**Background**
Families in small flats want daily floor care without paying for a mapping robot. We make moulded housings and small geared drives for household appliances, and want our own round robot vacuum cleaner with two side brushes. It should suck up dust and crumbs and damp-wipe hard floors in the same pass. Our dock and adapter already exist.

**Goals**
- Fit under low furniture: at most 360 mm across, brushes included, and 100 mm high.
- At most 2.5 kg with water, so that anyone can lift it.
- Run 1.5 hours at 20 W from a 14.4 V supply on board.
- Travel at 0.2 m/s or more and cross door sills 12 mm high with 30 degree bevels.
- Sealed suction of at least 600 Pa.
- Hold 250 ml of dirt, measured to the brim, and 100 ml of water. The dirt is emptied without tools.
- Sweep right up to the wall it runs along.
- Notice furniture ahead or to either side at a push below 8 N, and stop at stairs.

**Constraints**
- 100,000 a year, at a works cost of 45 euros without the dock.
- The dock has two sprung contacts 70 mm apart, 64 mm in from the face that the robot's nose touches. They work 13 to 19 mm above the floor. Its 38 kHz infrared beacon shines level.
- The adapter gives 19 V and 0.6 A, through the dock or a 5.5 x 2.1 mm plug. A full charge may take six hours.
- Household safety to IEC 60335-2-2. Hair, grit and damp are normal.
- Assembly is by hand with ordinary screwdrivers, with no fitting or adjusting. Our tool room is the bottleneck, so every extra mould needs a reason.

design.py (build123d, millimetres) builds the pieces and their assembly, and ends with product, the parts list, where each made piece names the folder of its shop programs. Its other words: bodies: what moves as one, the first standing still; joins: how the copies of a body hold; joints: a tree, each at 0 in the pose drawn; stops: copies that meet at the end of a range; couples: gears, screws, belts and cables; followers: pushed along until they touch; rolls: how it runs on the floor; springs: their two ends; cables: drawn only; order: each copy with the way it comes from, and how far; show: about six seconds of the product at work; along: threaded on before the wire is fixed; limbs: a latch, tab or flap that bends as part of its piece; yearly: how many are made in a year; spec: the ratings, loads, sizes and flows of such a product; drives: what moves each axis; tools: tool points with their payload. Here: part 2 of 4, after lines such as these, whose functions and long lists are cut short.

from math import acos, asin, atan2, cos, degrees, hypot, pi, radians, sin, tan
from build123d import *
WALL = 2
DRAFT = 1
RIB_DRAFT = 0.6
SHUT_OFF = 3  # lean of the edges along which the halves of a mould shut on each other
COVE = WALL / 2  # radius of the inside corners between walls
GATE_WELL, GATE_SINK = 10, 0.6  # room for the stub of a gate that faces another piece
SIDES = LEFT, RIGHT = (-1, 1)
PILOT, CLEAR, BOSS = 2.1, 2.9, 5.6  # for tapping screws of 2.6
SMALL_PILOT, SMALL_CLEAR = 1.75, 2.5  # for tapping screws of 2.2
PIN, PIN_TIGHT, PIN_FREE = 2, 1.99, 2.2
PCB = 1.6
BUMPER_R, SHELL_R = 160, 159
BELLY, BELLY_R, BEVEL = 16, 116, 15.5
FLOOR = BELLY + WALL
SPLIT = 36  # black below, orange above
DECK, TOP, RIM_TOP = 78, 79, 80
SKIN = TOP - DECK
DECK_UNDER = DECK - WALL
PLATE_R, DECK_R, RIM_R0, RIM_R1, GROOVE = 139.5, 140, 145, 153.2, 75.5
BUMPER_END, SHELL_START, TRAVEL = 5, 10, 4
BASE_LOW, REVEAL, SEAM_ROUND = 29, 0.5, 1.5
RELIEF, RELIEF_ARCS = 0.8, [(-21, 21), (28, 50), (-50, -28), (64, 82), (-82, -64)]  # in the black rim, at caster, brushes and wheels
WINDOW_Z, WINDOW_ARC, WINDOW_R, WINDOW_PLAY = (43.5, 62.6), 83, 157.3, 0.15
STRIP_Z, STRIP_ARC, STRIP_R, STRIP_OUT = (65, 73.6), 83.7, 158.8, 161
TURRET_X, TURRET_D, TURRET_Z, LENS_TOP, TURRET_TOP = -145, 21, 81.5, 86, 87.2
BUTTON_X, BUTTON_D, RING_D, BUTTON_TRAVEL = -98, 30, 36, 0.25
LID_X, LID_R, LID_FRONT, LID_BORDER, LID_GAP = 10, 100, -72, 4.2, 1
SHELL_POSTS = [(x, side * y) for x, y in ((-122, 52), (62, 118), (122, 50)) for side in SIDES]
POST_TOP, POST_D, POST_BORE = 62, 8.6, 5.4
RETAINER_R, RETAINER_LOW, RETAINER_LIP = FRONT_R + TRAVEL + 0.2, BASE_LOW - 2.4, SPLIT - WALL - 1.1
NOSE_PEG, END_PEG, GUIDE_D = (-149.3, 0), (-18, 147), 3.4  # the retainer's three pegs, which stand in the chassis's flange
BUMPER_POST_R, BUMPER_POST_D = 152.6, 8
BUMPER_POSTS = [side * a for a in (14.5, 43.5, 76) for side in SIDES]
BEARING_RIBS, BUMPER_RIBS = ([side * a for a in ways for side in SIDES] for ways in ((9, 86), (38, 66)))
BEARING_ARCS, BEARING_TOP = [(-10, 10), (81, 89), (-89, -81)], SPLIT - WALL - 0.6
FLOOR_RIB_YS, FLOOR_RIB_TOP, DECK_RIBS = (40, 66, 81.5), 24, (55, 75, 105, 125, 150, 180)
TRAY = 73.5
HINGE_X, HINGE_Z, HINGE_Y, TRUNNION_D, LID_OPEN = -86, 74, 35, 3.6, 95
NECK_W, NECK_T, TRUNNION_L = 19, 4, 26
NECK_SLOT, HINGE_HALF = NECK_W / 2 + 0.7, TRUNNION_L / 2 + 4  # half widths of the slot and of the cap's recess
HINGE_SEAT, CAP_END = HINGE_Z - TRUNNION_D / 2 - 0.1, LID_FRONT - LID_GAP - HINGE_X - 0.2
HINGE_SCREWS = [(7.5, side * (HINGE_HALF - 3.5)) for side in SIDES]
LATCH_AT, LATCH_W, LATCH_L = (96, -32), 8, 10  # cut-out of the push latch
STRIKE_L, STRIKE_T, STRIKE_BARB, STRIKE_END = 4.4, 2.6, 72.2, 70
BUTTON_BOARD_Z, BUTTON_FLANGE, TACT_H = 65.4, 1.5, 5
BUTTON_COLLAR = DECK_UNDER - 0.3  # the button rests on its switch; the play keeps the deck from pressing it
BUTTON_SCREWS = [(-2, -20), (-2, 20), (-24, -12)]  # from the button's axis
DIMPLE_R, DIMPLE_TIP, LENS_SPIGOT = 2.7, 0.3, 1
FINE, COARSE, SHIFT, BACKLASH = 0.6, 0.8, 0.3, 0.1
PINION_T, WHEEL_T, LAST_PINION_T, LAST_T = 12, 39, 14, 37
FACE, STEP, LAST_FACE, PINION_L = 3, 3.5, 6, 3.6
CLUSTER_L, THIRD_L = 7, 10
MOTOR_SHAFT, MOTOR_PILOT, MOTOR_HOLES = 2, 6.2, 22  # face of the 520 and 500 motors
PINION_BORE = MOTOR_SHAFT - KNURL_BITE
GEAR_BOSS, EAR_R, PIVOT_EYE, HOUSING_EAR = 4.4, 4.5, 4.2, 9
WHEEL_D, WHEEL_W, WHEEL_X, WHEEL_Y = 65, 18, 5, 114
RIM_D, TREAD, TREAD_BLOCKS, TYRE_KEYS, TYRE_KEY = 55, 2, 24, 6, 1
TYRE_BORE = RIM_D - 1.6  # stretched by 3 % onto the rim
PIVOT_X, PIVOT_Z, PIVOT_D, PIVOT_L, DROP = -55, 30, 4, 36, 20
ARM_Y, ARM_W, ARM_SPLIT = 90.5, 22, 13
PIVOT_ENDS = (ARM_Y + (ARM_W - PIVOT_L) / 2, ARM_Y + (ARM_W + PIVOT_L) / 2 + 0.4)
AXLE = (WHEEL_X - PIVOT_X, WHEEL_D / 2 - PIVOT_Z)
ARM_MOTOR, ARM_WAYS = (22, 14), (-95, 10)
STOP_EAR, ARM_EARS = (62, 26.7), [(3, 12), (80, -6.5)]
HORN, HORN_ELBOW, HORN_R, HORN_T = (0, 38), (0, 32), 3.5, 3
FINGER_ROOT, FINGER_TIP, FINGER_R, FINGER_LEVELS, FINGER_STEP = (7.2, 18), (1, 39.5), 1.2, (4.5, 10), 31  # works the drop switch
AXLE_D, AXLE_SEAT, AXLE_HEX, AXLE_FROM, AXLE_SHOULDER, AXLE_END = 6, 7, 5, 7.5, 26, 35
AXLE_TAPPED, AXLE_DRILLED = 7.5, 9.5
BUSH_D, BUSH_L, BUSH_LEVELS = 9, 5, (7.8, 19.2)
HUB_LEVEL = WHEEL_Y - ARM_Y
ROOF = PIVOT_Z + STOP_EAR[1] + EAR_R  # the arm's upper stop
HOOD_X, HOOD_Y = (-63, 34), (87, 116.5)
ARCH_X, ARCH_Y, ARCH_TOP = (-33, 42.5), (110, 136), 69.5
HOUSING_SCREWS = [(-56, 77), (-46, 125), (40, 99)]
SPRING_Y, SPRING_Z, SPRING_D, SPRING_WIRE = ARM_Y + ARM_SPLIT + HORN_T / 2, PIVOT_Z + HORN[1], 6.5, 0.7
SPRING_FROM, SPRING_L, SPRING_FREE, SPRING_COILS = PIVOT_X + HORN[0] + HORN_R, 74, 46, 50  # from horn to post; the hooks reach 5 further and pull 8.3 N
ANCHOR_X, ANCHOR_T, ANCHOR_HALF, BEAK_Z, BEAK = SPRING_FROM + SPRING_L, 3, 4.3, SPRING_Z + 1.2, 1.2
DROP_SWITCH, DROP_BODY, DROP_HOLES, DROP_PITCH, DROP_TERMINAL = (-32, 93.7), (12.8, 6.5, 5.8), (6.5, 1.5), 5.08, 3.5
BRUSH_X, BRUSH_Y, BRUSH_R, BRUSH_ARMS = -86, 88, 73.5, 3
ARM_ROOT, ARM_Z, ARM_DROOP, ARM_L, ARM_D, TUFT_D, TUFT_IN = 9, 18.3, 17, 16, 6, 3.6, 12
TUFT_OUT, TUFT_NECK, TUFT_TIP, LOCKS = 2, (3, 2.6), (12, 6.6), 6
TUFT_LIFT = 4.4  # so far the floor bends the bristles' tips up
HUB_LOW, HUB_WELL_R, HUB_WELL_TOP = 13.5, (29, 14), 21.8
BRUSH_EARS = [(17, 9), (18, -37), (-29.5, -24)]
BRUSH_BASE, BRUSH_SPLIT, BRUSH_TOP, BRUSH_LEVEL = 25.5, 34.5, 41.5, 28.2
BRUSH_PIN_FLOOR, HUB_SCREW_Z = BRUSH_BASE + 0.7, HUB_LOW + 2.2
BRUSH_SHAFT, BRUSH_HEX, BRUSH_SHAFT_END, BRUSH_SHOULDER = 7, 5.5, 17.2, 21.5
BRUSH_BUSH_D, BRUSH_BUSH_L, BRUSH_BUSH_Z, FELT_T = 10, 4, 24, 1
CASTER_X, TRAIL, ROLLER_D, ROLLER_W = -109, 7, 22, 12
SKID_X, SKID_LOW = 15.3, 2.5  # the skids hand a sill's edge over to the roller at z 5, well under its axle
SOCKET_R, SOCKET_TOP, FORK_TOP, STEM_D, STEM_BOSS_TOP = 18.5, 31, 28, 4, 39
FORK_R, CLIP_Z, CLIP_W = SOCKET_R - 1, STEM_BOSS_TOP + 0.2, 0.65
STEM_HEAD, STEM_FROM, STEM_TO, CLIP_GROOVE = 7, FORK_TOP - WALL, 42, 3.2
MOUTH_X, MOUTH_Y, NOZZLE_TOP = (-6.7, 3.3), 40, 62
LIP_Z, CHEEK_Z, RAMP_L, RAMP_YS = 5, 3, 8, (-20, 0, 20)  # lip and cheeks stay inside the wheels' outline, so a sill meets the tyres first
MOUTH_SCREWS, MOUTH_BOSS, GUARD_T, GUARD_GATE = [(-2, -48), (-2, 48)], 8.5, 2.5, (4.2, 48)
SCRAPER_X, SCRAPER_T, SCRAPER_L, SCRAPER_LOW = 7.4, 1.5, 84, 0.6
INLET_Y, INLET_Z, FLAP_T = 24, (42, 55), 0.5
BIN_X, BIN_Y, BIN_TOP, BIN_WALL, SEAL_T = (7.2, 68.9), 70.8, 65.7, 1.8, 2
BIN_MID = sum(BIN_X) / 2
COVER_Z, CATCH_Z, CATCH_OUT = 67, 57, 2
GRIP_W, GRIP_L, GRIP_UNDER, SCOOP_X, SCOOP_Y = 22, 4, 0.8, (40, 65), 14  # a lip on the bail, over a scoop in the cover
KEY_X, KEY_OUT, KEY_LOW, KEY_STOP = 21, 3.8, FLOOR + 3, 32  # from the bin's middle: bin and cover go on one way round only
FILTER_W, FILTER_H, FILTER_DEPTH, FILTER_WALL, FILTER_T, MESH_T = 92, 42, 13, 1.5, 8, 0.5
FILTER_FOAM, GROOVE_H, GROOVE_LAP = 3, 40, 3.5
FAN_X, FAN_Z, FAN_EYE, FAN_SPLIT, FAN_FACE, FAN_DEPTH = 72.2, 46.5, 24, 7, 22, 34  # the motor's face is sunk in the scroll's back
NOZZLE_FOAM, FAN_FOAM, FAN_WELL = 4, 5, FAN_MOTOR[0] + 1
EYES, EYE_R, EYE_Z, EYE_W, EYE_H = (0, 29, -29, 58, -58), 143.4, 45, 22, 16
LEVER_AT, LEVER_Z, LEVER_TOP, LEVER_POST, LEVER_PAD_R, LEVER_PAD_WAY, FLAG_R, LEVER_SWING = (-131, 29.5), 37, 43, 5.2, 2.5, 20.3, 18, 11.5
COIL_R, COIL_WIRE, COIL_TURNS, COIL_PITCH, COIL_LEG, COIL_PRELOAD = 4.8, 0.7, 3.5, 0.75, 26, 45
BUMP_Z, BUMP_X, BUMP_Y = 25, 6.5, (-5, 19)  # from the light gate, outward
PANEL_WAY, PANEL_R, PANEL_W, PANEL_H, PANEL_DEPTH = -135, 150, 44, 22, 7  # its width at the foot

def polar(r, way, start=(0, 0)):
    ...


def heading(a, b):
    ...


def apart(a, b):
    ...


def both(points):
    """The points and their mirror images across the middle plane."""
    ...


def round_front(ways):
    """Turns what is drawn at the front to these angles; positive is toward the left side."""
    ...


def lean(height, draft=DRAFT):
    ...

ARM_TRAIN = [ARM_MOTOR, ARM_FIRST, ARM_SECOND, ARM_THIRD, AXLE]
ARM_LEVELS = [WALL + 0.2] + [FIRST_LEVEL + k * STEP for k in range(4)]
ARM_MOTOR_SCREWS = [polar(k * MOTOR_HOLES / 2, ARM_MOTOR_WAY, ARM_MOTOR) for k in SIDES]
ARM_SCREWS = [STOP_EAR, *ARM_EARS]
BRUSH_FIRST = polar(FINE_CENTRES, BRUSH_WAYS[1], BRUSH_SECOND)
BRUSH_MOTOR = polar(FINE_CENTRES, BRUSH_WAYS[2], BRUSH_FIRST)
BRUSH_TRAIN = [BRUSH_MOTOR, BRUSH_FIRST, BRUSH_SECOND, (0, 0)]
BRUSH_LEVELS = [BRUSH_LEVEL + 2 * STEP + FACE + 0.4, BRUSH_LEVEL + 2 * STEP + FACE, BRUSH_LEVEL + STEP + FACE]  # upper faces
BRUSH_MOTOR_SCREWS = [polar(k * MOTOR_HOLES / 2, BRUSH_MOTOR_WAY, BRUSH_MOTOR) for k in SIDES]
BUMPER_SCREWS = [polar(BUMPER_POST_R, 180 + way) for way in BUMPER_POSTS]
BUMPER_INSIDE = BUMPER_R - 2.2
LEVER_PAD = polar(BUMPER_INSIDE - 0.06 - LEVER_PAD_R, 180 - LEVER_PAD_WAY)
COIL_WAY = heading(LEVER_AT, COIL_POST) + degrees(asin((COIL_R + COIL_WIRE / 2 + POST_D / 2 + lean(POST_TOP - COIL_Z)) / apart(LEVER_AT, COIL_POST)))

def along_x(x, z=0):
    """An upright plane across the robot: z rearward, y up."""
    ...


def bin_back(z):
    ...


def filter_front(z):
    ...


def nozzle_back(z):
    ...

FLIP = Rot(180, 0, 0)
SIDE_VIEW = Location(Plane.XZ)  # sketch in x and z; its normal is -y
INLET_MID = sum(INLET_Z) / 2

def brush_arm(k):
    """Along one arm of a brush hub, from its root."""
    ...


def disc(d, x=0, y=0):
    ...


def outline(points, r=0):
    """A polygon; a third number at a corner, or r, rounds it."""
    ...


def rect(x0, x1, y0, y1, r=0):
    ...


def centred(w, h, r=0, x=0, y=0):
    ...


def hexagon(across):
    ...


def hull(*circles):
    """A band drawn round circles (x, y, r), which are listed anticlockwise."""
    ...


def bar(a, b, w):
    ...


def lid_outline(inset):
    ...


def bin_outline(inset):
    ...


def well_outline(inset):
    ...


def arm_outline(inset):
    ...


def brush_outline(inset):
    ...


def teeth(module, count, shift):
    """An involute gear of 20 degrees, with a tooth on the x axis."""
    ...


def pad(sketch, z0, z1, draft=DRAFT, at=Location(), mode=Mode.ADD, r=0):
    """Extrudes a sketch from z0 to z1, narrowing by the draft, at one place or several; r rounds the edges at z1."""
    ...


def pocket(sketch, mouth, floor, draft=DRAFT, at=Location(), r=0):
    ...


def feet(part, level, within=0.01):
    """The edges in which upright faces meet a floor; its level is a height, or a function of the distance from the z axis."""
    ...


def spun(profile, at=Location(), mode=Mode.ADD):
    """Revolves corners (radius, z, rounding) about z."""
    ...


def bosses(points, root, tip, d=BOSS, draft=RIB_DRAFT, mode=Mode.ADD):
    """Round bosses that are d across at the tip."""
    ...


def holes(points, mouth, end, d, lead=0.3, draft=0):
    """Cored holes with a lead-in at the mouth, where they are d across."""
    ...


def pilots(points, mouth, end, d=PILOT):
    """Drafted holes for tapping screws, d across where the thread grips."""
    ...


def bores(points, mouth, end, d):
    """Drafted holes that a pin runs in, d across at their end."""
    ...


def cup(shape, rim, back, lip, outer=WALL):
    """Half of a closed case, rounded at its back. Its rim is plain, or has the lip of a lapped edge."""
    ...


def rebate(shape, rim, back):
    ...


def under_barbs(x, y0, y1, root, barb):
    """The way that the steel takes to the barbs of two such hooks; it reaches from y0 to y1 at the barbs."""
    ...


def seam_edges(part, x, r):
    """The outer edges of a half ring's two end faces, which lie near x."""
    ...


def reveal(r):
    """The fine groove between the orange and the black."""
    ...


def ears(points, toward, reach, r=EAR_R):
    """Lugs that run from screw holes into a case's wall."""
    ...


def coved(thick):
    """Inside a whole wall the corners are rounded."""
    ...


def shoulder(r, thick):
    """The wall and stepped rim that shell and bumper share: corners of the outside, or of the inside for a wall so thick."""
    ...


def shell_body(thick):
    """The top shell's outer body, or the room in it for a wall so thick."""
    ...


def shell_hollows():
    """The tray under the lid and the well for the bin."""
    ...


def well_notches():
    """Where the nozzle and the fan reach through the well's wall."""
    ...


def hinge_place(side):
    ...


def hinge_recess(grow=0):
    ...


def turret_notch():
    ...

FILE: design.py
def panel_notch():
    with BuildPart() as p:
        pad(rect(-SHELL_R - 5, -PANEL_R, -PANEL_W / 2 - 0.3, PANEL_W / 2 + 0.3), SPLIT, SPLIT + PANEL_H + 0.1, SHUT_OFF, round_front([PANEL_WAY]))
    return p.part


def skirt_outline():
    """The wall behind the bumper, which holds the proximity boards down."""
    with BuildSketch() as s:
        Circle(RIM_R0 - 0.5)
        Circle(RIM_R0 - 0.5 - WALL, mode=Mode.SUBTRACT)
        add([rect(0, 200, -200, 200), rect(-200, 0, -8.5, 8.5)], mode=Mode.SUBTRACT)
    return s.sketch


def make_top_shell():
    hinges = [hinge_place(side) for side in SIDES]
    button_bosses = [(BUTTON_X + x, y) for x, y in BUTTON_SCREWS]
    with BuildPart() as p:
        add(shell_body(0))
        add(shell_body(WALL), mode=Mode.SUBTRACT)
        pad(lid_outline(-LID_GAP - WALL), DECK_UNDER + 0.5, TRAY - WALL, r=WALL)
        pad(well_outline(-WALL), TRAY, FLOOR + 1)
        fillet(feet(p, DECK_UNDER) + feet(p, TRAY - WALL), COVE)
        pad(rect(-8, 20.8, -HINGE_HALF - WALL, HINGE_HALF + WALL, 3), DECK_UNDER + 0.5, HINGE_SEAT - WALL, at=hinges)
        pad(disc(RING_D, BUTTON_X), DECK, TOP, 5)
        bosses(SHELL_POSTS, DECK_UNDER + 0.5, POST_TOP)
        bosses(button_bosses, DECK_UNDER + 0.5, BUTTON_BOARD_Z + PCB, 4.8)
        bosses(both([(DROP_SWITCH[0] - 3, DROP_SWITCH[1] - 4)]), TRAY - 1, ROOF + WALL + DROP_BODY[2] + 0.2, 3)  # keep the drop switches on their pegs
        pad(skirt_outline(), GROOVE - 1, EYE_Z + EYE_H + 0.2, RIB_DRAFT)
        fillet([e for e in feet(p, GROOVE - WALL).filter_by(GeomType.CIRCLE) if DECK_R < e.radius < RIM_R0 - WALL], COVE)
        pad(rect(-DECK_R + 1, -LID_R - LID_X - 3.5, -0.6, 0.6), DECK_UNDER + 0.5, GROOVE - WALL + 0.3, RIB_DRAFT, round_front({side * way % 360 for way in DECK_RIBS for side in SIDES}))
        add(shell_hollows(), mode=Mode.SUBTRACT)
        pocket(hinge_recess(), DECK, HINGE_SEAT, at=hinges)
        pocket(rect(-4.5, 18.8, -NECK_SLOT, NECK_SLOT), TRAY + 0.1, HINGE_SEAT - WALL - 1, 0, hinges)
        holes([(HINGE_X + x, side * HINGE_Y + y) for side in SIDES for x, y in HINGE_SCREWS], HINGE_SEAT, HINGE_SEAT - WALL, SMALL_CLEAR, 0)
        pocket(turret_notch(), TOP, GROOVE - WALL - 0.01)
        pocket(centred(LATCH_L, LATCH_W, 0, *LATCH_AT), TRAY, TRAY - WALL, 0)
        add(well_notches(), mode=Mode.SUBTRACT)
        add(panel_notch(), mode=Mode.SUBTRACT)
        holes([(BUTTON_X, 0)], DECK_UNDER, TOP, BUTTON_D + 0.6)
        pilots(SHELL_POSTS, POST_TOP, DECK_UNDER)
        pilots(button_bosses, BUTTON_BOARD_Z + PCB, DECK_UNDER, SMALL_PILOT)
    return p.part


def make_top_plate():
    with BuildPart() as p:
        pad(disc(2 * PLATE_R), 0, SKIN, 0)
        pocket([lid_outline(-LID_GAP - 0.7), disc(RING_D + 0.4, BUTTON_X), turret_notch()], 0, SKIN, 0)
    return p.part


def goose_neck():
    """One hinge arm of the lid, seen from the side, from the hinge's axis."""
    inner = LID_FRONT - HINGE_X + 0.2
    outer = inner + NECK_T
    stop = (DECK_UNDER - HINGE_Z) * sin(radians(LID_OPEN)) + (inner - 1.4) * cos(radians(LID_OPEN))  # meets the cap when the lid is open
    foot = polar(inner, -degrees(acos((stop + lean(1.4)) / inner)))
    with BuildSketch() as s:
        with BuildLine():
            Polyline(foot, (stop - lean(inner), 1.4), (-1, 1.4), (-3.3, 0), polar(outer, -99.5))
            ThreePointArc(polar(outer, -99.5), polar(outer, -45), (outer, 0))
            Polyline((outer, 0), (outer + 26, 2.1), (outer + 26, 3), (inner + 0.05, 3), (inner, 0))  # runs out under the lid as a wedge
            ThreePointArc((inner, 0), polar(inner, -45), foot)
        make_face()
    return s.sketch


def neck_blade(side_view):
    """A shape as thick as a hinge arm, which thins downward."""
    with BuildPart() as p:
        pad(side_view, -NECK_W / 2, NECK_W / 2, 0, SIDE_VIEW)
        pad(centred(100, NECK_W), 3, -20, SHUT_OFF, mode=Mode.INTERSECT)
    return p.part


def strike_windows():
    (x, y), half, more = LATCH_AT, STRIKE_T / 2, lean(DECK - STRIKE_BARB, SHUT_OFF)
    return [rect(x - STRIKE_L / 2 - more, x + STRIKE_L / 2 + more, y + side * (half + 0.1 - more), y + side * (half + 1.6)) for side in SIDES]


def make_lid():
    half = STRIKE_T / 2
    arrow = [(half + 0.1 - lean(DECK_UNDER - STRIKE_BARB, SHUT_OFF), DECK_UNDER), (half + 0.1, STRIKE_BARB), (half + 0.6, STRIKE_BARB), (half + 0.5, STRIKE_BARB - 0.5), (half - 0.6, STRIKE_END)]
    with BuildPart() as neck:
        pad(disc(TRUNNION_D), -TRUNNION_L / 2, TRUNNION_L / 2, 0, SIDE_VIEW)
        add(neck_blade(disc(TRUNNION_D + 1)), mode=Mode.SUBTRACT)
        add(neck_blade(goose_neck()))
    with BuildPart() as p:
        pad(lid_outline(0), DECK_UNDER, TOP)
        pocket(lid_outline(LID_BORDER), TOP, DECK, 0)
        pad(lid_outline(5), DECK_UNDER, DECK_UNDER - 1.5)
        pocket(lid_outline(6.2), DECK_UNDER - 1.5, DECK_UNDER)
        pocket(rect(LID_X, 200, -200, 200), DECK_UNDER - 1.5, DECK_UNDER, 0)  # no rib at the rear, where the lid dips 1.5 to work its latch
        pad(centred(1.2, 2 * (LID_R - 5.6), 0, LID_X - 1), DECK_UNDER, DECK_UNDER - 1.3)
        pad(outline(arrow + [(-y, z) for y, z in arrow[::-1]]), -STRIKE_L / 2, STRIKE_L / 2, 0, Pos(*LATCH_AT) * along_x(0))
        pocket(strike_windows(), DECK, DECK_UNDER, SHUT_OFF)
        pocket(rect(0, LID_FRONT - HINGE_X + 0.4, -NECK_SLOT, NECK_SLOT), TOP, DECK_UNDER, 0, [hinge_place(side) for side in SIDES])  # room for the steel inside each arm
        add([hinge_place(side) * Pos(0, 0, HINGE_Z) * neck.part for side in SIDES])
    return p.part


def make_lid_skin():
    with BuildPart() as p:
        pad(lid_outline(LID_BORDER + 0.15), 0, SKIN, 0)
    return p.part


def make_hinge_cap():
    cheek, end = TRUNNION_D / 2 + 0.15, TRUNNION_L / 2 + 0.3
    with BuildPart() as p:
        pad(rect(-5.75, CAP_END, 0.25 - HINGE_HALF, HINGE_HALF - 0.25, 1.3), DECK, DECK_UNDER)
        pad([rect(k * cheek, k * (cheek + 1.5), side * (NECK_SLOT + 0.3), side * (end + 1.5)) for k in SIDES for side in SIDES], DECK_UNDER, HINGE_SEAT + 0.2)
        pad([rect(-cheek - 1, cheek + 1, side * end, side * (end + 1.5)) for side in SIDES], DECK_UNDER, HINGE_SEAT + 0.2)
        bosses(HINGE_SCREWS, DECK_UNDER, HINGE_SEAT, 4.8)
        pilots(HINGE_SCREWS, HINGE_SEAT, DECK, SMALL_PILOT)
    return p.part


def make_button():
    r, stem = BUTTON_D / 2, BUTTON_BOARD_Z + PCB + TACT_H
    with BuildPart() as p:
        spun([(0, TOP), (r - 0.05, TOP, 0.6), (r, BUTTON_COLLAR), (r + BUTTON_FLANGE, BUTTON_COLLAR), (r + BUTTON_FLANGE, BUTTON_COLLAR - 1.3), (r - 1.5, BUTTON_COLLAR - 1.3), (r - 1.6, TOP - 1.8), (1.4, TOP - 1.8), (1.25, stem), (0, stem)])
    return p.part


# ================================================================ bumper
def bumper_body(thick):
    """The bumper's outer body, or the room in it for a wall so thick."""
    lip = [(RIM_R0 + 2, DECK, coved(thick)), (RIM_R0 + 1.8, DECK_UNDER), (0, DECK_UNDER)] if thick else [(RIM_R0 + 0.4, RIM_TOP, 0.8), (RIM_R0, DECK_UNDER), (0, DECK_UNDER)]
    with BuildPart() as plan:
        pad(rect(-200, BUMPER_END - thick, -200, 200), SPLIT, RIM_TOP + 1, RIB_DRAFT)
        if thick:  # each end turns in as a narrow lip, which widens upward
            pad(rect(-10, BUMPER_END + 10, 0.5 - BUMPER_INSIDE, BUMPER_INSIDE - 0.5), SPLIT, RIM_TOP + 1, SHUT_OFF)
    with BuildPart() as p:
        spun([(0, SPLIT), *shoulder(BUMPER_R, thick), *lip])
        add(plan.part, mode=Mode.INTERSECT)
        if not thick:
            fillet(seam_edges(p.part, BUMPER_END, RIM_R0 + 1), 0.6)
            reveal(BUMPER_R)
    return p.part


def band(z, arc, inner, outer, play=0.0, corner=2.4):
    """A strip round the bumper with round corners; its edges open outward by 6 degrees. z is its height at the bumper's face."""
    low, high, half = z[0] + play, z[1] - play, arc - degrees(play / BUMPER_R)
    (r0, r1), slope = outer if isinstance(outer, tuple) else (outer, outer), tan(radians(6))
    section = outline([(r, level + way * (BUMPER_R - r) * slope) for r, level, way in ((inner, low, 1), (r0, low, 1), (r1, high, -1), (inner, high, -1))])
    with BuildPart() as p:
        revolve(Rot(0, 0, 180 - half) * (Plane.XZ * section), Axis.Z, 2 * half)
        fillet([e for e in p.edges().filter_by(GeomType.LINE) if abs(e.tangent_at().Z) < 0.5], corner - play)
    return p.part


def bumper_recesses():
    with BuildPart() as window:
        add(band(WINDOW_Z, WINDOW_ARC, WINDOW_R, STRIP_OUT))
        top = WINDOW_Z[1] - WINDOW_PLAY + GATE_SINK + 0.1
        pad(rect(-GATE_WELL / 2, GATE_WELL / 2, top - 3, top), 0.2 - STRIP_OUT, -WINDOW_R - 0.1, 6, along_x(0))  # for the stub of the window's gate
    return [window.part, band(STRIP_Z, STRIP_ARC, STRIP_R, STRIP_OUT)]


def make_bumper():
    r = TURRET_D / 2
    with BuildPart() as inside:
        wall = lean(RIM_TOP - SPLIT, RIB_DRAFT) - BUMPER_INSIDE - 0.05
        coved_rib = [(-BUMPER_R, 2.6), (wall, 2.6), (wall, 1, COVE), (-149.5, 1)]
        for ways, clear in ((BEARING_RIBS, 0.1), (BUMPER_RIBS, 1.1)):
            for way in ways:  # past the window's ends a rib stands on the wall all the way
                rib = outline(coved_rib + [(c[0], -c[1], *c[2:]) for c in coved_rib[::-1]]) if abs(way) > WINDOW_ARC else rect(-BUMPER_R, -149.5, -1, 1)
                pad(rib, RIM_TOP, SPLIT + clear, RIB_DRAFT, round_front([way]))
        pad(rect(-BUMPER_R, -BUMPER_POST_R, -0.8, 0.8), RIM_TOP, POST_TOP + 2, RIB_DRAFT, round_front(BUMPER_POSTS))
        bosses(BUMPER_SCREWS, RIM_TOP, POST_TOP, 5.2)
        add(bumper_body(1), mode=Mode.INTERSECT)
    with BuildPart() as p:
        add(bumper_body(0))
        spun([(0, DECK_UNDER), (r + 0.1, DECK_UNDER), (r, TURRET_Z), (r - 1.6, TURRET_Z), (r - 1.65, TURRET_Z + LENS_SPIGOT), (r - 2.7, TURRET_Z + LENS_SPIGOT), (r - 2.75, TURRET_Z), (0, TURRET_Z)], Pos(TURRET_X, 0))
        foot = [e for e in p.edges().filter_by_position(Axis.Z, DECK_UNDER + 0.1, TURRET_Z - 0.5) if abs(apart(tuple(e @ 0.5), (TURRET_X, 0)) - r) < 0.15]
        fillet([e for e in foot if e.geom_type != GeomType.LINE], 1)
        add(bumper_body(BUMPER_R - BUMPER_INSIDE), mode=Mode.SUBTRACT)
        add(inside.part)
        add(bumper_recesses(), mode=Mode.SUBTRACT)
        pocket(disc(TURRET_D - 3.6, TURRET_X), DECK_UNDER - 1, TURRET_Z - WALL)
        pocket(centred(7, 6, 0, TURRET_X), TURRET_Z, TURRET_Z - WALL, 0)
        pilots(BUMPER_SCREWS, POST_TOP, POST_TOP + 13)
    return p.part


def window_face():
    return tuple(BUMPER_R - lean(z - SPLIT, RIB_DRAFT) for z in WINDOW_Z)


def make_window():
    with BuildPart() as p:
        add(band(WINDOW_Z, WINDOW_ARC, WINDOW_R, window_face(), WINDOW_PLAY))
    return p.part


def make_buffer_strip():
    with BuildPart() as p:
        add(band(STRIP_Z, STRIP_ARC, STRIP_R, STRIP_OUT, 0.05))
    return p.part


def make_retainer():
    inner, low = RETAINER_R, RETAINER_LOW
    bearing = rect(inner + 0.15, inner + 1.65, RETAINER_LIP - 0.5, BEARING_TOP)
    relief = outline([(inner - 1, low + RELIEF - 0.2), (inner - 1, BELLY), (BUMPER_R + 1, BELLY), (BUMPER_R + 1, BASE_LOW + RELIEF + 0.2)])
    with BuildPart() as p:
        spun([(BUMPER_R, SPLIT), (BUMPER_R - 0.2, BASE_LOW, 1.6), (inner + 0.1, low, 1), (inner, RETAINER_LIP), (inner + 1.8, RETAINER_LIP), (inner + 2, low + 2.8, COVE), (BUMPER_INSIDE - 0.1, BASE_LOW + 2, COVE), (BUMPER_INSIDE + 0.1, SPLIT)])
        pad(rect(-200, BUMPER_END, -200, 200), SPLIT, BELLY, SHUT_OFF, mode=Mode.INTERSECT)
        bosses(BUMPER_SCREWS, BASE_LOW, POST_TOP, BUMPER_POST_D - 0.6)
        spun([(0, BASE_LOW), (GUIDE_D / 2 + 0.08, BASE_LOW), (GUIDE_D / 2, SPLIT), (GUIDE_D / 4, SPLIT + 1.2), (0, SPLIT + 1.2)], [Pos(x, y) for x, y in (NOSE_PEG, *both([END_PEG]))])
        pad(rect(-BUMPER_R + 1, -BUMPER_POST_R - 3, -1.5, 1.5), BASE_LOW + 1.4, RETAINER_LIP, at=round_front(BUMPER_POSTS))
        for section, arcs, mode in ((bearing, BEARING_ARCS, Mode.ADD), (relief, RELIEF_ARCS, Mode.SUBTRACT)):
            for start, end in arcs:
                revolve(Rot(0, 0, 180 + start) * (Plane.XZ * section), Axis.Z, end - start, mode=mode)
        bosses(BUMPER_SCREWS, BELLY, POST_TOP - WALL, POST_BORE - 0.2, mode=Mode.SUBTRACT)
        holes(BUMPER_SCREWS, POST_TOP, POST_TOP - WALL, CLEAR, 0)
    return p.part


def make_turret_lens():
    """The polished dimple of 45 degrees mirrors level light from all round down to the receiver, by total reflection."""
    r, h, under = TURRET_D / 2, LENS_TOP - TURRET_Z, LENS_SPIGOT + 0.05
    mouth, tip = h - 0.3, h - 0.3 - (DIMPLE_R - DIMPLE_TIP)
    with BuildPart() as p:
        spun([(r - 1.5, 0), (r, 0), (r - 0.08, h), (DIMPLE_R, h), (DIMPLE_R, mouth), (DIMPLE_TIP, tip), (0, tip), (0, under), (r - 1.55, under)])
    return p.part


def make_turret_cap():
    r, h = TURRET_D / 2, TURRET_TOP - LENS_TOP
    with BuildPart() as p:
        spun([(0, h), (r - 0.05, h, 0.6), (r, 0), (DIMPLE_R - 0.05, 0), (DIMPLE_R - 0.1, -0.3), (0, -0.3)])  # its spigot leaves the dimple full of air
    return p.part

def make_lever(side):
    tip = (LEVER_PAD[0] - LEVER_AT[0], LEVER_PAD[1] - LEVER_AT[1])
    peg = polar(COIL_R + COIL_WIRE / 2 + 1.25, COIL_WAY + 90, polar(12.5, COIL_WAY))
    top = LEVER_Z + WALL
    with BuildPart() as p:
        pad([hull((0, 0, 5.2), (*polar(13, heading((0, 0), peg)), 2.2)), bar((0, 0), tip, 4), hull((0, 0, 4), (FLAG_R - 1, -0.3, 2.4))], LEVER_Z, top, 0)
        spun([(0, LEVER_Z), (LEVER_PAD_R, LEVER_Z), (LEVER_PAD_R, top), (1, top + 2), (0, top + 2)], Pos(*tip))  # the bumper slides down over its cone
        bosses([(0, 0)], top, LEVER_TOP - 0.2, 8)
        bosses([peg], top, LEVER_TOP + 0.6, 2.45)
        pad(rect(FLAG_R - 0.7, FLAG_R + 0.7, -2, 1.4), LEVER_Z, BUMP_Z + PCB + 3.5, RIB_DRAFT)
        holes([(0, 0)], LEVER_Z, LEVER_TOP, LEVER_POST + 0.35)
        if side == LEFT:
            mirror(about=Plane.XZ, mode=Mode.REPLACE)
    return p.part


def make_lever_spring():
    rise, w = COIL_TURNS * COIL_PITCH, COIL_WIRE / 2
    with BuildPart() as p:
        spun([(COIL_R - w, -w), (COIL_R + w, -w), (COIL_R + w, rise + w), (COIL_R - w, rise + w)])
        pad([disc(COIL_WIRE - 0.02, COIL_R, 0), disc(COIL_WIRE - 0.02, -COIL_R, rise)], 0, COIL_LEG, 0, along_x(0))
    return p.part


# ================================================================ gears
def make_pinion():
    with BuildPart() as p:
        pad(teeth(FINE, PINION_T, SHIFT), 0, PINION_L, 0)
        holes([(0, 0)], 0, PINION_L, PINION_BORE)
    return p.part


def make_cluster_gear():
    with BuildPart() as p:
        pad(teeth(FINE, WHEEL_T, -SHIFT), 0, FACE, 0)
        pad(teeth(FINE, PINION_T, SHIFT), FACE, CLUSTER_L, 0)
        holes([(0, 0)], 0, CLUSTER_L, PIN_FREE)
    return p.part


def make_third_gear():
    with BuildPart() as p:
        pad(teeth(FINE, WHEEL_T, -SHIFT), 0, FACE, 0)
        pad(teeth(COARSE, LAST_PINION_T, SHIFT), FACE, THIRD_L, 0)
        spun([(2.1, THIRD_L), (3.4, THIRD_L), (3.3, FACE + 2.2), (2.2, FACE + 2.2)], mode=Mode.SUBTRACT)
        holes([(0, 0)], 0, THIRD_L, PIN_FREE)
    return p.part


def make_wheel_gear():
    with BuildPart() as p:
        pad(teeth(COARSE, LAST_T, -SHIFT), 0, LAST_FACE, 0)
        spun([(6, 0), (11.5, 0), (11.3, 1.7), (6.2, 1.7)], [Location(), Pos(0, 0, LAST_FACE) * FLIP], Mode.SUBTRACT)
        holes([(0, 0)], 0, LAST_FACE, AXLE_SEAT - 0.08)
    return p.part


def make_brush_gear():
    with BuildPart() as p:
        pad(teeth(FINE, WHEEL_T, -SHIFT), BRUSH_LEVEL, BRUSH_LEVEL + FACE, 0)
        spun([(0, BRUSH_SHOULDER), (BRUSH_SHAFT / 2 - 0.35, BRUSH_SHOULDER), (BRUSH_SHAFT / 2 - 0.14, BRUSH_SHOULDER + 0.4), (BRUSH_SHAFT / 2 - 0.07, BRUSH_LEVEL), (0, BRUSH_LEVEL)])
        pad(hexagon(BRUSH_HEX), BRUSH_SHOULDER, BRUSH_SHAFT_END, RIB_DRAFT)
        holes([(0, 0)], BRUSH_LEVEL + FACE, BRUSH_PIN_FLOOR, PIN_FREE - 0.05)  # its floor shuts the pin in
        pilots([(0, 0)], BRUSH_SHAFT_END, BRUSH_PIN_FLOOR - 1.6)
    return p.part


# ================================================================ wheel module
GEAR_ENDS = [(ARM_LEVELS[k], ARM_LEVELS[k] + length) for k, length in ((1, CLUSTER_L), (2, CLUSTER_L), (3, THIRD_L))]


def arm_flange():
    return [*ears(ARM_SCREWS, [AXLE, ARM_MOTOR, AXLE], 6), hull((0, 0, PIVOT_EYE), (10, 0, 6), (*ARM_EARS[0], EAR_R - 0.5))]


def finger_relief():
    """Room for the spring beside the finger's tip."""
    return rect(-6, 10, FINGER_STEP, FINGER_TIP[1] + 4)


def make_gear_case(side):
    with BuildPart() as p:
        pad(arm_flange(), ARM_SPLIT, ARM_SPLIT - WALL, 0)
        pad(ears(ARM_SCREWS, [AXLE, ARM_MOTOR, AXLE], 5, 1.5), ARM_SPLIT - WALL, 0.5, RIB_DRAFT)
        pad(bar((0, 0), (7, 0), 1.8), ARM_SPLIT - WALL, 0.5, RIB_DRAFT)
        pad(hull((*FINGER_ROOT, FINGER_R + 0.6), (*FINGER_TIP, FINGER_R + 0.1)), ARM_SPLIT, FINGER_LEVELS[0], RIB_DRAFT)  # trips the drop switch at 18 of the 20 degrees
        pocket(finger_relief(), ARM_SPLIT, FINGER_LEVELS[1])
        bosses(ARM_EARS, ARM_SPLIT - WALL, 0)
        bosses([STOP_EAR], ARM_SPLIT - WALL, HOOD_Y[0] - ARM_Y - 0.5)  # runs on as the peg of the lower stop
        bosses([(0, 0)], ARM_SPLIT - WALL, -1.2, 7.8)
        cup(arm_outline, ARM_SPLIT, 0, True)
        bosses([AXLE], WALL, BUSH_LEVELS[0] + BUSH_L - 0.3, 12.6)
        fillet([e for e in feet(p, WALL) if apart(tuple(e @ 0.5), AXLE) < BUSH_D], COVE)
        holes(ARM_MOTOR_SCREWS, WALL + COVE + 0.5, WALL, 5.3, 0, DRAFT)  # flats for the screws' heads
        for centre, (start, _) in zip(ARM_TRAIN[1:], GEAR_ENDS):
            bosses([centre], WALL, start - 0.2, GEAR_BOSS)
            holes([centre], start - 0.2, 0.9, PIN_TIGHT, 0.2)
        holes([AXLE], BUSH_LEVELS[0] + BUSH_L - 0.3, BUSH_LEVELS[0], BUSH_D - 0.06)
        pocket(disc(7.8, *AXLE), BUSH_LEVELS[0], WALL, r=COVE)
        holes([ARM_MOTOR], 0, WALL, MOTOR_PILOT + 0.1)
        holes(ARM_MOTOR_SCREWS, 0, WALL, 2.8, 0)
        pilots(ARM_SCREWS, ARM_SPLIT, -5)
        bores([(0, 0)], ARM_SPLIT, -1.2, PIVOT_D + 0.15)
        if side == RIGHT:
            mirror(about=Plane.XZ, mode=Mode.REPLACE)
    return p.part


def make_gear_cover(side):
    inner = ARM_W - WALL
    with BuildPart() as p:
        pad(arm_flange(), ARM_SPLIT, ARM_SPLIT + WALL, 0)
        pad([bar(HORN, HORN_ELBOW, 2 * HORN_R), hull((*HORN_ELBOW, HORN_R), (13, 22, 5.5))], ARM_SPLIT, ARM_SPLIT + HORN_T, 0)
        pad(bar((0, 0), (7, 0), 1.8), ARM_SPLIT + WALL, ARM_W - 0.5, RIB_DRAFT)
        bosses([(0, 0)], ARM_SPLIT + WALL, ARM_W + 1.7, 7.8)
        bosses([AXLE], inner, BUSH_LEVELS[1] + BUSH_L + 1.3, 12.6)
        cup(arm_outline, ARM_SPLIT, ARM_W, False)
        rebate(arm_outline, ARM_SPLIT, ARM_W)
        for centre, (_, end) in zip(ARM_TRAIN[1:], GEAR_ENDS):
            bosses([centre], inner, end + 0.2, GEAR_BOSS)
            holes([centre], end + 0.2, ARM_W - 0.9, PIN_TIGHT, 0.2)
        holes([AXLE], inner, BUSH_LEVELS[1] + BUSH_L, BUSH_D - 0.06)
        holes([AXLE], inner, ARM_W + 5, AXLE_D + 0.6, 0)
        holes(ARM_SCREWS, ARM_SPLIT, ARM_SPLIT + WALL, CLEAR, 0)
        holes([HORN], ARM_SPLIT, ARM_W, 2.4, 0)
        bores([(0, 0)], ARM_SPLIT, ARM_W + 1.7, PIVOT_D + 0.15)
        if side == RIGHT:
            mirror(about=Plane.XZ, mode=Mode.REPLACE)
    return p.part


def axle_profile():
    r, seat = AXLE_D / 2 - 0.02, ARM_LEVELS[4]
    return [(0, AXLE_FROM), (r - 0.4, AXLE_FROM), (r, AXLE_FROM + 0.4), (r, seat), (AXLE_SEAT / 2 - 0.2, seat), (AXLE_SEAT / 2, seat + 0.3), (AXLE_SEAT / 2, seat + LAST_FACE - 0.3), (AXLE_SEAT / 2 - 0.2, seat + LAST_FACE), (r, seat + LAST_FACE), (r, AXLE_SHOULDER)]


def make_axle():
    with BuildPart() as p:
        spun([*axle_profile(), (0, AXLE_SHOULDER)])
        pad(hexagon(AXLE_HEX), AXLE_SHOULDER, AXLE_END, 0)
        holes([(0, 0)], AXLE_END, AXLE_END - AXLE_TAPPED, 3, 0)  # M3
        spun([(0, AXLE_END), (1.25, AXLE_END), (1.25, AXLE_END - AXLE_DRILLED), (0, AXLE_END - AXLE_DRILLED - 0.75)], mode=Mode.SUBTRACT)
    return p.part


def tyre_keys(grow):
    return rect(RIM_D / 2 - 1.2, RIM_D / 2 + TYRE_KEY + grow, -1.6 - grow, 1.6 + grow), [Rot(0, 0, k * 360 / TYRE_KEYS) for k in range(TYRE_KEYS)]


def make_hub():
    r, shoulder_z, seat = RIM_D / 2, AXLE_SHOULDER - HUB_LEVEL, AXLE_END - HUB_LEVEL
    key, places = tyre_keys(0)
    with BuildPart() as p:
        spun([(r, 0), (r - 0.2, WHEEL_W, 1), (4.1, WHEEL_W), (4, seat + WALL), (0, seat + WALL), (0, shoulder_z + 0.1), (4.7, shoulder_z + 0.1), (4.8, seat), (5.9, seat + 1), (6, WHEEL_W - WALL), (r - WALL - 0.2, WHEEL_W - WALL, 1), (r - WALL + 0.1, 0)])
        pad(rect(4.4, r - 1, -0.7, 0.7), WHEEL_W - WALL, shoulder_z + 2, RIB_DRAFT, places)
        pad(key, 0, WHEEL_W - 2, RIB_DRAFT, places)
        bosses([(0, 0)], WHEEL_W, seat + WALL, 8, DRAFT, Mode.SUBTRACT)
        pocket(hexagon(AXLE_HEX + 0.02 + 2 * lean(seat, RIB_DRAFT)), 0, seat, RIB_DRAFT)
        holes([(0, 0)], seat, WHEEL_W, 3.3, 0)
    return p.part


def make_tyre():
    r, pitch = WHEEL_D / 2, 360 / TREAD_BLOCKS
    key, places = tyre_keys(0.02)
    with BuildPart() as p:
        spun([(TYRE_BORE / 2, 0), (r - 1, 0), (r, 1), (r, WHEEL_W - 1), (r - 1, WHEEL_W), (TYRE_BORE / 2, WHEEL_W)])
        groove = outline([(r - TREAD, -1.2), (r + 0.5, -1.8), (r + 0.5, 1.8), (r - TREAD, 1.2)])
        for row in (0, 1):
            pocket(groove, row * WHEEL_W / 2, (row + 1) * WHEEL_W / 2, 0, [Rot(0, 0, (k + row / 2) * pitch) for k in range(TREAD_BLOCKS)])
        pocket(key, 0, WHEEL_W - 2, 0, places)
    return p.part


def hood(inset):
    """The right wheel housing's body, or the room in it: an arch over the wheel and a box over the arm."""
    i, top = inset, ROOF + WALL - inset
    shapes = [([(HOOD_X[0] + i, PIVOT_Z), (HOOD_X[1] - i, PIVOT_Z), (HOOD_X[1] - i - 0.6, top, 6 - i), (HOOD_X[0] + i + 0.6, top, 18 - i)], HOOD_Y),
              ([(ARCH_X[0] + i, PIVOT_Z), (ARCH_X[1] - i, PIVOT_Z), (ARCH_X[1] - i - 0.7, ARCH_TOP - i, 36 - i), (ARCH_X[0] + i + 0.7, ARCH_TOP - i, 36 - i)], ARCH_Y)]
    with BuildPart() as p:
        for corners, (y0, y1) in shapes:
            with BuildPart(mode=Mode.ADD) as body:
                pad(outline(corners), -y0, -y1, 0, SIDE_VIEW)
                pad(rect(-100, 100, y0 + i, y1 - i), PIVOT_Z, TOP, mode=Mode.INTERSECT)
                sides = body.faces().sort_by(Axis.Y)
                fillet([e for e in sides[0].edges() + sides[-1].edges() if (e @ 0.5).Z > PIVOT_Z + 0.1], WALL - i / 2)
    return p.part


def hood_openings():
    """Where the wheel motor, and the spring's horn with the finger, come through the housing."""
    front, switch, finger = PIVOT_X + HORN[0] - HORN_R - 0.8, DROP_SWITCH[0] - DROP_BODY[1] + 0.4, ARM_Y + FINGER_LEVELS[0] - 1.3
    slot = outline([(front, finger), (switch, finger), (switch, SPRING_Y - 4.7), (0.5, SPRING_Y - 4.7), (0.5, SPRING_Y + 4.7), (front, SPRING_Y + 4.7)], 1.5)
    with BuildPart() as p:
        pad(rect(PIVOT_X + 4, 18.5, HOOD_Y[0] - 3, HOOD_Y[0] + 5), PIVOT_Z, ROOF, SHUT_OFF)
        pad(slot, ROOF - 12, ROOF + WALL + 1, SHUT_OFF)
    return p.solids()


def beak_window():
    """The way through the roof that the steel takes to the beak's underside."""
    back, more = ANCHOR_X + ANCHOR_T, lean(BEAK_Z - ROOF + 1, SHUT_OFF)
    with BuildPart() as p:
        pad(rect(ANCHOR_X, back + BEAK + 0.6 + more, SPRING_Y - 1.5 - more, SPRING_Y + 1.5 + more), ROOF - 1, BEAK_Z, SHUT_OFF)
        pocket(rect(0, back, SPRING_Y - ANCHOR_HALF, SPRING_Y + ANCHOR_HALF), ROOF - 1, BEAK_Z, 0)
    return p.part


def make_wheel_housing(side):
    top, back = ROOF + WALL, ANCHOR_X + ANCHOR_T
    with BuildPart() as p:
        pad([bar(HOUSING_SCREWS[0], (PIVOT_X - 1, 86), 8), bar(HOUSING_SCREWS[1], (-46, 116), HOUSING_EAR), bar(HOUSING_SCREWS[2], (33, 99), HOUSING_EAR)], PIVOT_Z, PIVOT_Z + WALL, 0)
        pad([rect(PIVOT_X - 4, PIVOT_X + 4, y0, y1, 1) for y0, y1 in ((82, 88.5), (115, 122))], PIVOT_Z, PIVOT_Z + 4)
        add(hood(0))
        bosses([(DROP_SWITCH[0] - DROP_HOLES[1], DROP_SWITCH[1] + k * DROP_HOLES[0] / 2) for k in SIDES], top - 1, top + 4.5, 1.8)
        # the spring's hook goes round this post, under its beak; a pedestal with two ribs bears it up to the hook
        ribs = [rect(back - 1, back + 5.5, SPRING_Y + k * (ANCHOR_HALF - 1.6), SPRING_Y + k * ANCHOR_HALF) for k in SIDES]
        pad([rect(ANCHOR_X - 0.1, back, SPRING_Y - ANCHOR_HALF, SPRING_Y + ANCHOR_HALF), *ribs], ROOF - 1, SPRING_Z - 1, RIB_DRAFT)
        add(beak_window(), mode=Mode.SUBTRACT)
        pad(outline([(ANCHOR_X, top - 1), (back, top - 1), (back, top), (back + 0.1, BEAK_Z), (back + BEAK, BEAK_Z), (back, BEAK_Z + 2), (ANCHOR_X + 0.1, BEAK_Z + 2)]), -SPRING_Y - 1.5, -SPRING_Y + 1.5, 0, SIDE_VIEW)
        add(hood(WALL), mode=Mode.SUBTRACT)
        add(hood_openings(), mode=Mode.SUBTRACT)
        pad(disc(PIVOT_D, PIVOT_X, PIVOT_Z), -PIVOT_ENDS[0], -PIVOT_ENDS[1], 0, SIDE_VIEW, Mode.SUBTRACT)
        holes(HOUSING_SCREWS, PIVOT_Z, PIVOT_Z + WALL, CLEAR, 0)
        if side == LEFT:
            mirror(about=Plane.XZ, mode=Mode.REPLACE)
    return p.part


def make_wheel_spring():
    with BuildPart() as p:
        pad(disc(SPRING_D), 0, SPRING_L, 0)
        holes([(0, 0)], 0, SPRING_L, SPRING_D - 2 * SPRING_WIRE, 0)
    return p.part


# ================================================================ side brushes
def brush_ears():
    return ears(BRUSH_EARS, [(0, 0), BRUSH_FIRST, BRUSH_MOTOR], 8, 3.6)


def make_brush_case(side):
    ceiling = BRUSH_TOP - WALL
    with BuildPart() as p:
        pad(brush_ears(), BRUSH_SPLIT, BRUSH_SPLIT + WALL, 0)
        cup(brush_outline, BRUSH_SPLIT, BRUSH_TOP, False)
        rebate(brush_outline, BRUSH_SPLIT, BRUSH_TOP)
        holes(BRUSH_MOTOR_SCREWS, ceiling - COVE - 0.5, ceiling, 5.3, 0, DRAFT)  # flats for the screws' heads
        for centre, level in zip(BRUSH_TRAIN[1:], [*BRUSH_LEVELS[1:], BRUSH_LEVEL + FACE]):
            bosses([centre], ceiling, level + 0.2, GEAR_BOSS)
            holes([centre], level + 0.2, BRUSH_TOP - 0.9, PIN_TIGHT, 0.2)
        holes([BRUSH_MOTOR], BRUSH_TOP, ceiling, MOTOR_PILOT + 0.1)
        holes(BRUSH_MOTOR_SCREWS, BRUSH_TOP, ceiling, 2.8, 0)
        holes(BRUSH_EARS, BRUSH_SPLIT, BRUSH_SPLIT + WALL, CLEAR, 0)
        if side == LEFT:
            mirror(about=Plane.XZ, mode=Mode.REPLACE)
    return p.part


def make_brush_base(side):
    floor = BRUSH_BASE + WALL
    with BuildPart() as p:
        pad(brush_ears(), BRUSH_SPLIT, BRUSH_SPLIT - WALL, 0)
        cup(brush_outline, BRUSH_SPLIT, BRUSH_BASE, True)
        bosses([(0, 0)], floor, HUB_WELL_TOP, 13)
        fillet(feet(p, BRUSH_BASE), COVE)
        for centre, level in zip(BRUSH_TRAIN[1:], BRUSH_LEVELS[1:]):
            bosses([centre], floor - 1, level - CLUSTER_L - 0.1, GEAR_BOSS)
            holes([centre], level - CLUSTER_L - 0.1, BRUSH_BASE + 0.9, PIN_TIGHT, 0.2)
        holes([(0, 0)], floor, BRUSH_BUSH_Z, BRUSH_BUSH_D - 0.06, 0.9)
        pocket(disc(BRUSH_BUSH_D - 0.5), BRUSH_BUSH_Z, BRUSH_BUSH_Z - FELT_T, 3)
        pocket(disc(BRUSH_SHAFT + 0.7), BRUSH_BUSH_Z, HUB_WELL_TOP, 3)
        holes(BRUSH_EARS, BRUSH_SPLIT, BRUSH_SPLIT - WALL, CLEAR, 0)
        if side == LEFT:
            mirror(about=Plane.XZ, mode=Mode.REPLACE)
    return p.part


def make_brush_hub():
    arms = [brush_arm(k) for k in range(BRUSH_ARMS)]
    with BuildPart() as p:
        pad(disc(ARM_D), 0.5, ARM_L + 1, 0, arms)
        pad(disc(2 * (ARM_ROOT + ARM_L * cos(radians(ARM_DROOP)))), 0, BRUSH_SHOULDER, 0, mode=Mode.INTERSECT)
        spun([(0, HUB_LOW), (9.6, HUB_LOW, 2), (11, ARM_Z), (10.8, BRUSH_SHOULDER - 0.3), (0, BRUSH_SHOULDER - 0.3)])
        spun([(4.7, BRUSH_SHOULDER), (9, BRUSH_SHOULDER), (8.4, HUB_LOW + 1.8), (4.9, HUB_LOW + 1.8)], mode=Mode.SUBTRACT)
        pocket(hexagon(BRUSH_HEX + 0.15), BRUSH_SHOULDER, BRUSH_SHAFT_END, RIB_DRAFT)
        holes([(0, 0)], HUB_LOW, HUB_SCREW_Z, POST_BORE, 0)
        holes([(0, 0)], HUB_SCREW_Z, BRUSH_SHAFT_END, CLEAR, 0)
        pocket(disc(TUFT_D), ARM_L + 1, ARM_L - TUFT_IN, 0, arms)
    return p.part


def make_tuft(lift=TUFT_LIFT):
    """Nylon bristles, fused at the root; they fan out in two rows of locks. Straight as made, they are drawn as the floor bends them."""
    length = (BRUSH_R - ARM_ROOT - TUFT_LIFT * sin(radians(ARM_DROOP))) / cos(radians(ARM_DROOP)) - ARM_L
    with BuildPart() as p:
        pad(disc(TUFT_D), -TUFT_IN, TUFT_OUT, 0)
        for k in range(LOCKS):
            across = (k + 0.5) / LOCKS - 0.5
            for row in SIDES:
                for t in (0, 1 / 3, 2 / 3, 1):
                    z, wide, high, filled = (a + t * (b - a) for a, b in zip((TUFT_OUT, *TUFT_NECK, 0.9), (length, *TUFT_TIP, 0.78)))
                    up = -lift * t**2 * (3 - t) / 2
                    with BuildSketch(Plane.XY.offset(z)):
                        add(rect(up + row * 0.02 * high, up + row * high / 2 * (1 - 1.6 * across**2), wide * (across - filled / LOCKS / 2), wide * (across + filled / LOCKS / 2)))
                loft()
    return p.part


def make_felt_washer():
    with BuildPart() as p:
        pad(disc(BRUSH_BUSH_D - 0.6), 0, FELT_T, 0)
        holes([(0, 0)], 0, FELT_T, BRUSH_SHAFT - 0.2, 0)
    return p.part


# ================================================================ caster
def roller_notch():
    return rect(TRAIL, 2 * FORK_R, -ROLLER_W / 2 - 0.6, ROLLER_W / 2 + 0.6)


def make_caster_fork():
    r, axle_z, cheek = FORK_R, ROLLER_D / 2, ROLLER_W / 2 + 0.4
    skid = outline([(-SKID_X - 0.2, STEM_FROM + 1), (-SKID_X, BELLY), (1, SKID_LOW, 4), (TRAIL + 3, SKID_LOW, 4), (SKID_X, BELLY), (SKID_X + 0.2, STEM_FROM + 1)])
    with BuildPart() as skids:
        pad(skid, -cheek - 4, cheek + 4, 0, SIDE_VIEW)
        with BuildPart(mode=Mode.INTERSECT) as cheeks:
            pad(centred(50, 50), STEM_FROM + 1, STEM_FROM, 45)
            pad([rect(-20, 20, side * (cheek - 0.2), side * (cheek + 2.4)) for side in SIDES], STEM_FROM + 1, 0, RIB_DRAFT)
            fillet(feet(cheeks, STEM_FROM), COVE)
        bosses([(0, 0)], STEM_FROM + 1, 0, 2 * r - 2, mode=Mode.INTERSECT)
    with BuildPart() as p:
        spun([(r, BELLY), (r - 0.2, FORK_TOP, 2.5), (4.1, FORK_TOP, COVE), (4, SOCKET_TOP - 0.05), (0, SOCKET_TOP - 0.05), (0, STEM_FROM), (r - WALL - 0.1, STEM_FROM, COVE), (r - WALL + 0.1, BELLY)])
        pocket(roller_notch(), BELLY, ROLLER_D - 2, SHUT_OFF)
        add(skids.part)
        holes([(0, 0)], STEM_FROM, SOCKET_TOP, STEM_D - 0.08)
        pocket(disc(PIN_TIGHT, TRAIL, axle_z), -r, r, 0, SIDE_VIEW)
    return p.part


def make_caster_roller():
    r, h = ROLLER_D / 2, ROLLER_W / 2
    with BuildPart() as p:
        spun([(PIN_FREE / 2, 0), (r, 0), (r - 0.5, h - 0.5, 1.5), (r - 2.6, h - 0.5), (r - 2.5, 1.2), (3, 1.2), (2.8, h), (PIN_FREE / 2 + lean(h, RIB_DRAFT), h)])
        mirror(about=Plane.XY)
    return p.part


def stem_profile():
    r = STEM_D / 2
    return [(0, STEM_FROM - 1.5), (STEM_HEAD / 2 - 0.3, STEM_FROM - 1.5), (STEM_HEAD / 2, STEM_FROM - 1.2), (STEM_HEAD / 2, STEM_FROM), (r, STEM_FROM), (r, STEM_TO - 0.4), (r - 0.4, STEM_TO), (0, STEM_TO)]


def make_caster_stem():
    with BuildPart() as p:
        spun(stem_profile())
        spun([(CLIP_GROOVE / 2, CLIP_Z), (STEM_D, CLIP_Z), (STEM_D, CLIP_Z + CLIP_W), (CLIP_GROOVE / 2, CLIP_Z + CLIP_W)], mode=Mode.SUBTRACT)  # DIN 6799
    return p.part


# ================================================================ air path
def nozzle_body(inset):
    """The duct from the mouth up to the bin, or the passage in it."""
    i, top = WALL - inset, NOZZLE_TOP - inset
    with BuildPart() as p:
        for z, front, half in ((FLOOR, MOUTH_X[0], MOUTH_Y), (top, MOUTH_X[0] + 0.8, INLET_Y + 6)):
            with BuildSketch(Plane.XY.offset(z)):
                add(rect(front - i, nozzle_back(z) - inset, -half - i, half + i, 3 + i))
        loft(ruled=True)
        fillet(p.faces().sort_by(Axis.Z)[-1].edges(), 0.6 + i)
    return p.part


def inlet_outline(grow):
    return centred(2 * (INLET_Y + grow), INLET_Z[1] - INLET_Z[0] + 2 * grow, 3 + grow)


def nozzle_outlet():
    with BuildPart() as p:
        pad(inlet_outline(0), 8, 0, at=along_x(0, INLET_MID))
    return p.part


def make_nozzle():
    with BuildPart() as p:
        pad([bar((x, y), (x, y * 0.8), 8) for x, y in MOUTH_SCREWS], FLOOR, FLOOR + WALL, 0)
        bosses(MOUTH_SCREWS, FLOOR, FLOOR + MOUTH_BOSS)
        add(nozzle_body(0))
        pad(rect(MOUTH_X[0] - 0.9, MOUTH_X[1] + 0.9, -MOUTH_Y - 0.9, MOUTH_Y + 0.9, 3.9), FLOOR, BELLY + 0.2, 0)
        add(nozzle_body(WALL), mode=Mode.SUBTRACT)
        pocket(rect(*MOUTH_X, -MOUTH_Y, MOUTH_Y, 3), FLOOR, BELLY, 0)
        add(nozzle_outlet(), mode=Mode.SUBTRACT)
        pilots(MOUTH_SCREWS, FLOOR, FLOOR + MOUTH_BOSS)
    return p.part


def make_mouth_guard():
    """Lip, cheeks and scraper leave 550 mm2 round the mouth, where 5 l/s run at 9 m/s."""
    low, front, lip = BELLY - GUARD_T, MOUTH_X[0] - RAMP_L, MOUTH_X[0] - WALL
    ramp = [(front + 1.2, low + 0.5), (lip + 0.3, LIP_Z)]
    cheeks = (ramp + [(MOUTH_X[0] + 1, CHEEK_Z), (SCRAPER_X - 1.2, CHEEK_Z), (SCRAPER_X - 1.1, low + 0.5)], [side * (MOUTH_Y + WALL / 2) for side in SIDES])
    ribs = (ramp + [(MOUTH_X[0] - 0.6, LIP_Z), (MOUTH_X[0] - 0.5, low + 0.5)], RAMP_YS)
    with BuildPart() as p:
        pad(rect(front, SCRAPER_X + 4.6, -54, 54, 4), BELLY, low, 20)
        pad(rect(lip, MOUTH_X[0], -MOUTH_Y - WALL / 2, MOUTH_Y + WALL / 2), low, LIP_Z)
        pad(rect(SCRAPER_X + SCRAPER_T / 2, SCRAPER_X + 2.8, -SCRAPER_L / 2, SCRAPER_L / 2), low, 8)
        roots = p.edges().filter_by(Axis.Y).filter_by_position(Axis.Z, low - 0.01, low + 0.01).sort_by(Axis.X)
        fillet([roots[1], roots[-2]], 0.8)  # in front of the lip, and behind the scraper's backing
        for corners, ys in (cheeks, ribs):
            with BuildPart():
                pad(outline(corners), -MOUTH_Y - 3, MOUTH_Y + 3, 0, SIDE_VIEW)
                with BuildPart(mode=Mode.INTERSECT):
                    pad([centred(40, WALL, 0, 0, y) for y in ys], low, 0)
        pocket(rect(*MOUTH_X, -MOUTH_Y, MOUTH_Y, 3), BELLY, low, 0)
        pocket(centred(4.8, SCRAPER_L + 0.4, 0, SCRAPER_X), BELLY, BELLY - 1, 0)
        pocket(centred(SCRAPER_T, SCRAPER_L + 0.4, 0, SCRAPER_X), BELLY, low, 0)
        holes(MOUTH_SCREWS, BELLY, low, CLEAR, 0)
    return p.part


def scraper_section():
    t, head = SCRAPER_T / 2, BELLY - 1
    return [(-2.1, head + 1.15), (-2.1, head), (-t, head), (-t, 4), (-0.3, SCRAPER_LOW), (0.3, SCRAPER_LOW), (t, 4), (t, head), (2.1, head), (2.1, head + 1.15)]


def make_scraper():
    with BuildPart() as p:
        pad(outline(scraper_section()), -SCRAPER_L / 2, SCRAPER_L / 2, 0, SIDE_VIEW)
    return p.part


def make_nozzle_gasket():
    with BuildPart() as p:
        pad(inlet_outline(4.2), 0, NOZZLE_FOAM, 0)
        pocket(inlet_outline(0), 0, NOZZLE_FOAM, 0)
    return p.part


def make_fan_gasket():
    with BuildPart() as p:
        pad(disc(FAN_EYE + 15), 0, FAN_FOAM, 0)
        holes([(0, 0)], 0, FAN_FOAM, FAN_EYE + 2.6, 0)
    return p.part


def bin_ports():
    """The bin's inlet and outlet."""
    with BuildPart() as p:
        pad(inlet_outline(0), BIN_X[0] - 1, BIN_X[0] + 4, at=along_x(0, INLET_MID))
        pad(disc(FAN_EYE), BIN_X[1] + 1, BIN_X[1] - 4, at=along_x(0, FAN_Z))
    return p.solids().sort_by(Axis.X)


def make_bin():
    floor = FLOOR + BIN_WALL
    seat, half = filter_front(floor) - 0.1, FILTER_W / 2 + 0.2
    groove = [(seat - 2.4, half - GROOVE_LAP), (seat, half - GROOVE_LAP), (seat, half), (bin_back(floor) - 0.5, half), (bin_back(floor) - 0.5, half + 2.4), (seat - 2.4, half + 2.4)]
    sill = [(-2.4, -0.5), (-2.4, 0), (-1.5, 0, 0.8), (-1.45, 4), (-0.05, 4), (0, 0), (0, -0.5)]  # across the floor, in front of the filter
    with BuildPart() as p:
        pad(bin_outline(0), BIN_TOP, FLOOR)
        fillet(p.faces().sort_by(Axis.Z)[0].edges(), 1.5)
        pad(centred(18, 2 * (BIN_Y + CATCH_OUT), 0, BIN_MID), BIN_TOP, CATCH_Z)
        pad(rect(BIN_MID + KEY_X - 1.1, BIN_MID + KEY_X + 1.1, BIN_Y - 3, BIN_Y + KEY_OUT), BIN_TOP, KEY_LOW, RIB_DRAFT)
        fillet([e for e in p.edges() if e.length > GROOVE_H and apart(tuple(e @ 0.5), (BIN_MID + KEY_X, BIN_Y)) < 2], COVE)
        pocket(bin_outline(BIN_WALL), BIN_TOP, floor, r=COVE)
        pad([outline([(x, side * y) for x, y in groove]) for side in SIDES], floor, floor + GROOVE_H, RIB_DRAFT)  # the filter's frame stands in these
        groove_sides = [f for f in p.faces().filter_by(GeomType.PLANE) if abs(f.normal_at().Y) > 0.9 and half - 1 < abs(f.center().Y) < half + 3]
        fillet([e for f in groove_sides for e in f.edges() if (e @ 0.5).Z < floor + COVE or (e @ 0.5).X > bin_back(floor) - 2 * BIN_WALL], 0.8)
        pad(outline([(seat + c[0], floor + c[1], *c[2:]) for c in sill]), -half, half, 0, SIDE_VIEW)
        add(bin_ports(), mode=Mode.SUBTRACT)
    return p.part


def scoop_outline(grow):
    return rect(SCOOP_X[0] - grow, SCOOP_X[1] + grow, -SCOOP_Y - grow, SCOOP_Y + grow, 3 + grow)


def hook_windows():
    return under_barbs(BIN_MID, BIN_Y + 0.9, BIN_Y + CATCH_OUT + 0.2, COVER_Z + BIN_WALL, CATCH_Z - 0.05)
